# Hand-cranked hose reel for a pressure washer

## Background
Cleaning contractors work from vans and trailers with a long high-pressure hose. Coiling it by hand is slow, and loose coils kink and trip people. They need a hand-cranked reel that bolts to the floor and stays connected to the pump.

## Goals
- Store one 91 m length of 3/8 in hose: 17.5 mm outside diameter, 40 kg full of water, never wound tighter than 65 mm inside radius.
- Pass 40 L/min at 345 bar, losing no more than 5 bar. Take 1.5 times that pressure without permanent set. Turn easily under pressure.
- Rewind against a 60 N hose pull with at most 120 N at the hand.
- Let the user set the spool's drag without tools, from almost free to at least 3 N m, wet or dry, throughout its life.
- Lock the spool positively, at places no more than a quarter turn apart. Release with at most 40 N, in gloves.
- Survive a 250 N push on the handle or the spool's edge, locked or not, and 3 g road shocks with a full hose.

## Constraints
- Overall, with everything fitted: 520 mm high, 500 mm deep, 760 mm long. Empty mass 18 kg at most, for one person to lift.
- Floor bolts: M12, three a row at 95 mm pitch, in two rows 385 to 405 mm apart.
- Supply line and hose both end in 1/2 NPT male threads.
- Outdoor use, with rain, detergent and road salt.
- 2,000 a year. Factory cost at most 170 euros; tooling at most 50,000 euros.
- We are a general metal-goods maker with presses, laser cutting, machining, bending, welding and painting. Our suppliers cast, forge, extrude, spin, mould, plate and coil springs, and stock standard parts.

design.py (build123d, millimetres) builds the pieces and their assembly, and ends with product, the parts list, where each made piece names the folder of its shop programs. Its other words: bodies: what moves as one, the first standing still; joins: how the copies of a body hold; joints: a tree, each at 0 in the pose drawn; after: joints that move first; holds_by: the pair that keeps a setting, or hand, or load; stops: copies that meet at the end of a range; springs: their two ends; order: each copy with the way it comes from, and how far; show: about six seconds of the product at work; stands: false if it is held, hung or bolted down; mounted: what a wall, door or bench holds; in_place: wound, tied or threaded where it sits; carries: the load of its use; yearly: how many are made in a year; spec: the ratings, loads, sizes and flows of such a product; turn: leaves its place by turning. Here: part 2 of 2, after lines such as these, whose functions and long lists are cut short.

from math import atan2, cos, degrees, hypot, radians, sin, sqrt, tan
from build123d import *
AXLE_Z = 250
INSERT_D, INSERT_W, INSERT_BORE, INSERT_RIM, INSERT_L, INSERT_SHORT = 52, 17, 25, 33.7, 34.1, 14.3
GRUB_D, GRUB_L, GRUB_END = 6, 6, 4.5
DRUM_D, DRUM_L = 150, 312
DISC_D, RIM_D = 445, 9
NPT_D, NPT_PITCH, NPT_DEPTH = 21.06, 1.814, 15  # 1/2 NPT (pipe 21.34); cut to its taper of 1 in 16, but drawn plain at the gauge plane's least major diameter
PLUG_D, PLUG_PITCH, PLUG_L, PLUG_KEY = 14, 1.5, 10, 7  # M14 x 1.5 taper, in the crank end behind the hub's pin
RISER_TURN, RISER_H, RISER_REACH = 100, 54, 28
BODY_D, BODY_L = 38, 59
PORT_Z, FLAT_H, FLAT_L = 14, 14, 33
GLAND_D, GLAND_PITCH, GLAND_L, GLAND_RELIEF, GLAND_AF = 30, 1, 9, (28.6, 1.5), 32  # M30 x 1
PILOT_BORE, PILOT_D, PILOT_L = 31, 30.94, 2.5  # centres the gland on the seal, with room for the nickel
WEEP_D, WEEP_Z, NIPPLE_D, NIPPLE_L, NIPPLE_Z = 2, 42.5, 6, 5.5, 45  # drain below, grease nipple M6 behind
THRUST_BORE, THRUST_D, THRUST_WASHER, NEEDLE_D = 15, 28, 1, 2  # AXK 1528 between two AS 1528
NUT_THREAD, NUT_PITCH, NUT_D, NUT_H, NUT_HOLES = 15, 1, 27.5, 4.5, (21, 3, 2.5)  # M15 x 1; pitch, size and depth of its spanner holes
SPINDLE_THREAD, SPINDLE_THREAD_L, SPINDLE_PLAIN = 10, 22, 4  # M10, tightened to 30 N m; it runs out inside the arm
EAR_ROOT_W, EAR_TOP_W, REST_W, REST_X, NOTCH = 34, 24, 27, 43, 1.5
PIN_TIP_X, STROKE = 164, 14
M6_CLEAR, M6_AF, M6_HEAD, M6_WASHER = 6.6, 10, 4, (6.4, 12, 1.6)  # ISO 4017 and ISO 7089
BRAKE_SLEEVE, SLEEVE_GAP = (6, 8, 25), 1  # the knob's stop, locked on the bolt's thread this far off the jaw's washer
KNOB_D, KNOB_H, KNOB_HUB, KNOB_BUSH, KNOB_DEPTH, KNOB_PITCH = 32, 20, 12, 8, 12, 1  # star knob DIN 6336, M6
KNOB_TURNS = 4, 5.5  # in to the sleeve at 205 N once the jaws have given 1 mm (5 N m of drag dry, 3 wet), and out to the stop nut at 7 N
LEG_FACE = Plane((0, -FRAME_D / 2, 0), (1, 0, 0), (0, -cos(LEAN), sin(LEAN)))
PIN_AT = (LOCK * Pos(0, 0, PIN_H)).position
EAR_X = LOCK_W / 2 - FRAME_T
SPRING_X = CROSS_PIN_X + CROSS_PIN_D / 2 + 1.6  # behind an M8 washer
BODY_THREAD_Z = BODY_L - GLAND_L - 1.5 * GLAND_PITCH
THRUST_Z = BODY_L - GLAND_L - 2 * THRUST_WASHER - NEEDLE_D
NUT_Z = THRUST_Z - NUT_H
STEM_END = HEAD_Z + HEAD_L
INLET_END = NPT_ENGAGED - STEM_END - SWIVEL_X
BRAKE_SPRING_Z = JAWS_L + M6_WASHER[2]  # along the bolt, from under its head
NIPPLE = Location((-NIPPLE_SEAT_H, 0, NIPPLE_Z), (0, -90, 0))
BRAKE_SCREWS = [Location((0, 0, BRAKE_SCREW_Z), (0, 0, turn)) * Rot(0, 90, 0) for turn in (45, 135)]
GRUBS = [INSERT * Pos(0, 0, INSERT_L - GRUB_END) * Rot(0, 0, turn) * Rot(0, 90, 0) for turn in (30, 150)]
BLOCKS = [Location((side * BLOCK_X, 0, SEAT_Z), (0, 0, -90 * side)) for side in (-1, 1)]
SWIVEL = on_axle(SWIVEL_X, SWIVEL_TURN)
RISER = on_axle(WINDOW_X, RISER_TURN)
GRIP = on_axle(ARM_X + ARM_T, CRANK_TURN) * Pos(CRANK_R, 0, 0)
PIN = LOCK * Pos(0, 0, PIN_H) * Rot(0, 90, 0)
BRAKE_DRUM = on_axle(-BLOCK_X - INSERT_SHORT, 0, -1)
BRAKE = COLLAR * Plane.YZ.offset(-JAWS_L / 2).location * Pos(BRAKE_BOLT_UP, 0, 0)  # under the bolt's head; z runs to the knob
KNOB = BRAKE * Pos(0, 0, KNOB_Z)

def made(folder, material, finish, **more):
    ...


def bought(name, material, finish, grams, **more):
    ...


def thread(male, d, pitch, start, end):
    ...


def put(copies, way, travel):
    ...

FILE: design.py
def put_round(copies, *path):
    return {"put": copies, "path": path}


def copies(name, *numbers):
    return [f"{name}-{n}" for n in numbers]


RED, ZINC, S235 = "#b0141a paint", "zinc steel", "mild steel S235"
BLOCK = "self-aligning pillow block ball bearing for a 25 shaft, with two M6 grub screws"
THRUST = "needle thrust bearing AXK 1528 with two washers AS 1528, 15 x 28 x 4"
STAR = "star knob 32, M6 through thread, DIN 6336"

LEFT, RIGHT, FRONT, REAR, ABOVE = (-1, 0, 0), (1, 0, 0), (0, -1, 0), (0, 1, 0), (0, 0, 1)
TIGHT, EASED = -360 * KNOB_TURNS[0], 360 * KNOB_TURNS[1]
OUT_OF_LEG, UP_THE_LEG, RISER_WAY = LEG_FACE.z_dir, LEG_FACE.y_dir, Plane(RISER).x_dir

product = {
    "name": "Hose reel",
    "yearly": 2000,
    "pieces": {
        "A-frame": made("a_frame", S235, RED),
        "Rail": made("rail", S235, RED),
        "Disc": made("disc", "structural steel S355", RED),
        "Drum": made("drum", "structural steel S355", RED),
        # journals, crank seat and threads are masked from the powder and oiled, not red
        "Axle tube": made("axle_tube", "structural steel S355", RED, **thread(True, NPT_D, NPT_PITCH, INLET_END, INLET_END - NPT_DEPTH)),
        "Riser": made("riser", "structural steel S355", RED),
        "Swivel body": made("swivel_body", "steel C45", "nickel", **thread(False, GLAND_D, GLAND_PITCH, BODY_L - PILOT_L, BODY_THREAD_Z)),
        "Swivel gland": made("swivel_gland", "brass C360", "nickel", **thread(True, GLAND_D, GLAND_PITCH, -GLAND_L, -PILOT_L - GLAND_RELIEF[1])),
        "Swivel stem": made("swivel_stem", "stainless steel 303", "stainless steel", threads=[
            *thread(False, NPT_D, NPT_PITCH, STEM_END, STEM_END - NPT_DEPTH)["threads"], *thread(True, NUT_THREAD, NUT_PITCH, NUT_Z, THRUST_Z + THRUST_WASHER)["threads"]]),
        "Swivel nut": made("swivel_nut", "stainless steel 303", "stainless steel", **thread(False, NUT_THREAD, NUT_PITCH, 0, NUT_H)),
        "Crank hub": made("crank_hub", S235, ZINC),
        "Crank arm": made("crank_arm", S235, ZINC),
        "Grip spindle": made("grip_spindle", "free-cutting steel 11SMnPb30", ZINC, **thread(True, SPINDLE_THREAD, 1.5, -SPINDLE_THREAD_L, -SPINDLE_PLAIN)),
        "Grip": made("grip", "PP", "black plastic"),
        "Lock bracket": made("lock_bracket", S235, ZINC),
        "Lock pin": made("lock_pin", "stainless steel 304", "stainless steel"),  # greased in the bracket's ears
        "Lock spring": made("lock_spring", "stainless steel 304", "stainless steel"),
        "Brake drum": made("brake_drum", "stainless steel 303", "stainless steel"),  # its track is kept free of grease
        "Brake collar": made("brake_collar", "PA6", "black plastic"),
        "Brake spring": made("brake_spring", "stainless steel 304", "stainless steel"),
        "Window trim": bought("push-on edge trim 16 x 8 for 2 mm sheet, cut to length", "rubber EPDM", "black rubber", 55),
        "Pillow block housing": bought(BLOCK, "cast iron", "black paint", 610),
        "Pillow block outer ring": bought(BLOCK, "bearing steel 100Cr6 with rubber seals", "bright steel", 105),
        "Pillow block inner ring": bought(BLOCK, "bearing steel 100Cr6", "bright steel", 86, threads=[
            {"male": False, "d": GRUB_D, "pitch": 1, "from": (grub * Pos(0, 0, INSERT_RIM / 2)).position, "to": (grub * Pos(0, 0, INSERT_BORE / 2)).position}
            for grub in GRUBS]),
        "Grub screw": {"bought": "ISO4026 M6x6"},  # they come in the pillow blocks, and are only tightened at their step
        "Thrust bearing shaft washer": bought(THRUST, "bearing steel 100Cr6", "bright steel", 3),
        "Thrust bearing needles": bought(THRUST, "bearing steel 100Cr6", "bright steel", 4),
        "Thrust bearing housing washer": bought(THRUST, "bearing steel 100Cr6", "bright steel", 3),
        "Grease nipple": bought("cone grease nipple M6 x 1, straight", ZINC, ZINC, 3.1, **thread(True, NIPPLE_D, 1, -NIPPLE_L, 0)),
        "Nipple spacer": bought("round spacer M6 x 2, bore 6.2, outside 8, steel", ZINC, ZINC, 0.3),
        "Axle plug": bought("hexagon socket plug M14 x 1.5, taper thread DIN 3852 form C, 400 bar", "stainless steel 316", "stainless steel", 9,
                            **thread(True, PLUG_D, PLUG_PITCH, 0, -PLUG_L)),
        "O-ring": {"bought": "ORING 12x2", "material": "rubber FKM"},  # 90 Shore A
        "Back-up ring": bought("split back-up ring 12 x 15.3 x 1.2, unfilled PEEK", "PEEK plastic", "beige plastic", 0.1, flexible=True),  # no filler to score the stem's soft land
        "Hub pin": bought("slotted spring pin ISO 8752 6 x 30, heavy duty, 26.04 kN", "spring steel", "blackened steel", 4),
        "Cross pin": bought("slotted spring pin ISO 8752 2.5 x 12, heavy duty, 4.38 kN", "spring steel", ZINC, 0.4),
        "Spring washer": {"bought": "ISO7089 M8"},
        "Brake drum screw": {"bought": "ISO4026 M6x6"},
        "Brake bolt": {"bought": "ISO4017 M6x100"},
        "Brake washer": {"bought": "ISO7089 M6"},
        "Brake sleeve": bought("round spacer M6 x 25, threaded through, outside 8, steel", ZINC, ZINC, 4.3, **thread(False, 6, KNOB_PITCH, 0, BRAKE_SLEEVE[2])),
        "Brake knob": bought(STAR, "PA6-GF30", "black plastic", 9),
        "Brake knob bush": bought(STAR, ZINC, ZINC, 2.1, **thread(False, 6, KNOB_PITCH, 0, KNOB_DEPTH)),
        "Brake stop nut": {"bought": "ISO7040 M6"},
        "Bearing bolt": {"bought": "ISO4017 M10x40"},
        "Lock bolt": {"bought": "ISO4017 M10x25"},
        "Washer": {"bought": "ISO7089 M10"},
        "Lock nut": {"bought": "ISO7040 M10"},
    },
    "bodies": {
        "frame": ["A-frame-1"],
        "spool": ["Disc-1", "Disc-2", "Drum-1", "Window trim-1", "Axle tube-1", "Axle plug-1", "Riser-1", *copies("Pillow block inner ring", 1, 2),
                  *copies("Grub screw", 1, 2, 3, 4), "Brake drum-1", *copies("Brake drum screw", 1, 2), "Swivel stem-1", "Swivel nut-1", "Thrust bearing shaft washer-1",
                  "Crank hub-1", "Hub pin-1", "Crank arm-1", "Grip spindle-1", "Washer-13", "Lock nut-7"],
        "swivel": ["Swivel body-1", "Swivel gland-1", "O-ring-1", "Back-up ring-1", "Thrust bearing housing washer-1", "Nipple spacer-1", "Grease nipple-1"],
        "cage": ["Thrust bearing needles-1"],
        "grip": ["Grip-1"],
        "lock pin": ["Lock pin-1", "Cross pin-1", "Spring washer-1"],
        "knob": ["Brake knob-1", "Brake knob bush-1", "Brake washer-2"],
    },
    "joins": [  # taper threads take anaerobic sealant; welds are MIG fillets, the riser's TIG; their beads aren't drawn
        *[[f"Rail-{r}", f"A-frame-{a}", "weld"] for r in (1, 2) for a in (1, 2)],
        ["Riser-1", "Axle tube-1", "weld"],
        ["Disc-1", "Drum-1", "weld"], ["Disc-2", "Drum-1", "weld"], ["Disc-1", "Axle tube-1", "weld"], ["Disc-2", "Axle tube-1", "weld"],
        ["Crank arm-1", "Crank hub-1", "weld"],
        ["Window trim-1", "Drum-1", "clamp"],  # a steel carrier in the rubber grips the edge; it and the rubber's grain aren't drawn
        ["Hub pin-1", "Crank hub-1", "press"], ["Hub pin-1", "Axle tube-1", "press"], ["Cross pin-1", "Lock pin-1", "press"],  # spring pins, drawn as fitted
        ["Swivel nut-1", "Swivel stem-1", "glue"],  # threadlocker; the gland is only tightened on its flange, to 25 N m
        ["Brake sleeve-1", "Brake bolt-1", "glue"],  # high-strength threadlocker
    ],

    "joints": [
        {"name": "wind", "type": "hinge", "on": "frame", "moves": "spool", "at": [0, 0, AXLE_Z], "axis": RIGHT, "holds_by": ["Brake collar-1", "Brake drum-1"]},
        {"name": "swivel", "type": "hinge", "on": "spool", "moves": "swivel", "at": SWIVEL.position, "axis": RIGHT,  # in use the supply hose keeps the body still
         "holds_by": ["O-ring-1", "Swivel stem-1"]},
        {"name": "cage", "type": "hinge", "on": "swivel", "moves": "cage", "at": SWIVEL.position, "axis": RIGHT},
        {"name": "grip", "type": "hinge", "on": "spool", "moves": "grip", "at": GRIP.position, "axis": RIGHT},
        # pulled off its rest the pin can turn all round, and go 4 further until its spring is solid
        {"name": "lock", "type": "turn-slide", "on": "frame", "moves": "lock pin", "at": PIN_AT, "axis": RIGHT,
         "range": {"slide": [-STROKE, NOTCH + 0.5], "turn": [-90, 90]}, "after": {"lock.turn": 90, "lock.slide": NOTCH + 0.5}},
        {"name": "brake", "type": "screw", "on": "frame", "moves": "knob", "at": KNOB.position, "axis": REAR, "pitch": KNOB_PITCH, "range": [TIGHT, EASED]},
    ],
    "stops": [{"joint": "brake", "at": TIGHT, "between": ["Brake washer-2", "Brake sleeve-1"]},  # further torque only jams the knob on the sleeve and bolt; the collar gets no more than the spring's force
              {"joint": "brake", "at": EASED, "between": ["Brake knob-1", "Brake stop nut-1"]},
              {"joint": "lock.slide", "at": -STROKE, "between": ["Cross pin-1", "Lock bracket-1"]}],
    "springs": [{"copy": "Lock spring-1", "from": ["lock pin", (PIN * Pos(0, 0, SPRING_X)).position], "to": ["frame", (PIN * Pos(0, 0, EAR_X)).position]},
                {"copy": "Brake spring-1", "from": ["frame", (BRAKE * Pos(0, 0, BRAKE_SPRING_Z)).position], "to": ["knob", (KNOB * Pos(0, 0, -M6_WASHER[2])).position]}],
    "order": [
        put(["A-frame-1"], ABOVE, 10), put(["Rail-1", "Rail-2"], RIGHT, 60), put(["A-frame-2"], RIGHT, 60),
        {"group": "spool", "steps": [
            {"put": ["Axle tube-1"]}, put(["Riser-1"], RISER_WAY, 30),
            put_round(["Drum-1"], RISER_WAY * 8, (420, 0, 0)),
            put(["Disc-1"], LEFT, 110), put(["Disc-2"], RIGHT, 110),
            {"put": ["Window trim-1"], "in_place": "threaded"},
            put(["Axle plug-1"], RIGHT, 40),
            put(["Pillow block housing-1", "Pillow block outer ring-1", "Pillow block inner ring-1"], LEFT, 100),
            put(["Pillow block housing-2", "Pillow block outer ring-2", "Pillow block inner ring-2"], RIGHT, 100)]},
        put(["@spool"], ABOVE, 250),
        put(copies("Washer", 1, 2, 3, 4), ABOVE, 30), put(copies("Bearing bolt", 1, 2, 3, 4), ABOVE, 60),
        put_round(copies("Washer", 7, 8), (0, 0, -75), (-60, 0, 0)), put_round(copies("Lock nut", 1, 2), (0, 0, -75), (-60, 0, 0)),
        put_round(copies("Washer", 9, 10), (0, 0, -75), (60, 0, 0)), put_round(copies("Lock nut", 3, 4), (0, 0, -75), (60, 0, 0)),
        *[put([f"Grub screw-{2 * b + g + 1}"], Plane(BLOCKS[b] * GRUBS[g]).z_dir, 20) for b in (0, 1) for g in (0, 1)],
        {"group": "brake", "steps": [
            {"put": ["Brake drum-1"]}, put(["Brake collar-1"], RIGHT, 30), put(["Brake bolt-1"], FRONT, 110), put(["Brake washer-1"], REAR, 75),
            put(["Brake sleeve-1"], REAR, 75), put(["Brake spring-1"], REAR, 75), put(["Brake washer-2"], REAR, 45), put(["Brake knob-1", "Brake knob bush-1"], REAR, 45),
            put(["Brake stop nut-1"], REAR, 15)]},
        put(["@brake"], LEFT, 60), *[put([f"Brake drum screw-{n}"], Plane(BRAKE_DRUM * screw).z_dir, 20) for n, screw in enumerate(BRAKE_SCREWS, 1)],
        {"group": "lock", "steps": [
            {"put": ["Lock bracket-1"]}, put(["Spring washer-1"], UP_THE_LEG, 50), put(["Lock spring-1"], UP_THE_LEG, 50),
            put(["Lock pin-1"], RIGHT, 90), put(["Cross pin-1"], OUT_OF_LEG, 30)]},
        put(["@lock"], OUT_OF_LEG + (0.2, 0, 0), 40),  # aslant, so that the pin clears the disc's rim
        put(copies("Washer", 5, 6), OUT_OF_LEG, 30), put(copies("Lock bolt", 1, 2), OUT_OF_LEG, 40),
        put_round(copies("Washer", 11, 12), OUT_OF_LEG * -55, (60, 0, 0)), put_round(copies("Lock nut", 5, 6), OUT_OF_LEG * -55, (60, 0, 0)),
        {"group": "crank", "steps": [
            {"put": ["Crank hub-1"]}, put(["Crank arm-1"], RIGHT, 20), put(["Grip-1"], RIGHT, 20), put(["Grip spindle-1"], RIGHT, 140),
            put(["Washer-13"], LEFT, 25), put(["Lock nut-7"], LEFT, 25)]},
        put(["@crank"], RIGHT, 40), put(["Hub pin-1"], RISER_WAY, 40),
        {"group": "seal", "steps": [{"put": ["Swivel body-1"]}, put(["Back-up ring-1"], RIGHT, 30), put(["O-ring-1"], RIGHT, 30),
                                    *[put([copy], Plane(SWIVEL * NIPPLE).z_dir, 15) for copy in ("Nipple spacer-1", "Grease nipple-1")]]},
        {"group": "swivel", "steps": [
            {"put": ["Swivel stem-1"]}, put(["Swivel gland-1"], LEFT, 40),
            put(["Thrust bearing housing washer-1", "Thrust bearing needles-1", "Thrust bearing shaft washer-1"], LEFT, 30),
            put(["Swivel nut-1"], LEFT, 20), put(["@seal"], LEFT, 40)]},
        put(["@swivel"], LEFT, 30),
    ],
    "show": [
        {"move": {"brake": EASED}, "seconds": 0.8},
        {"move": {"wind": 720, "swivel": -720, "grip": -720}, "seconds": 3.2, "steady": True},
        {"move": {"lock.slide": NOTCH + 0.5}, "seconds": 0.3},
        {"move": {"lock.turn": 90}, "seconds": 0.6},
        {"move": {"lock.slide": -STROKE}, "seconds": 0.4},
        {"move": {"brake": 0}, "seconds": 0.7},
    ],
    "stands": False,  # it is bolted down through its feet
    "mounted": ["A-frame-1", "A-frame-2"],
    "carries": [{"on": ["Drum-1"], "newtons": 400}],  # 91 m of hose, full of water
    "spec": {
        "size": [None, 448, 476], "grams": 13600,
        "mates": [["Swivel body-1", "1/2 NPT"], ["Riser-1", "1/2 NPT"], ["Axle tube-1", "1/2 NPT"]],
        "flows": [{"of": "water", "bar": 345, "bore": 9, "in": (SWIVEL * Pos(FLAT_H - NPT_DEPTH - 1, 0, PORT_Z)).position,
                   "out": (RISER * Pos(RISER_H, RISER_REACH - NPT_DEPTH - 1, 0)).position}],
        "loads": [{"joint": "wind", "newton_metres": 12}, {"on": "Grip spindle-1", "newtons": 250, "way": LEFT},  # rewinding; a hand's full push on crank and rim
                  {"on": "Disc-2", "newtons": 250, "way": RIGHT, "at": [DRUM_L / 2, 0, AXLE_Z + (DISC_D - RIM_D) / 2]},
                  *[{"in": wetted, "bar": 345} for wetted in ("Swivel body-1", "Swivel stem-1", "Axle tube-1", "Riser-1")]],
    },
}
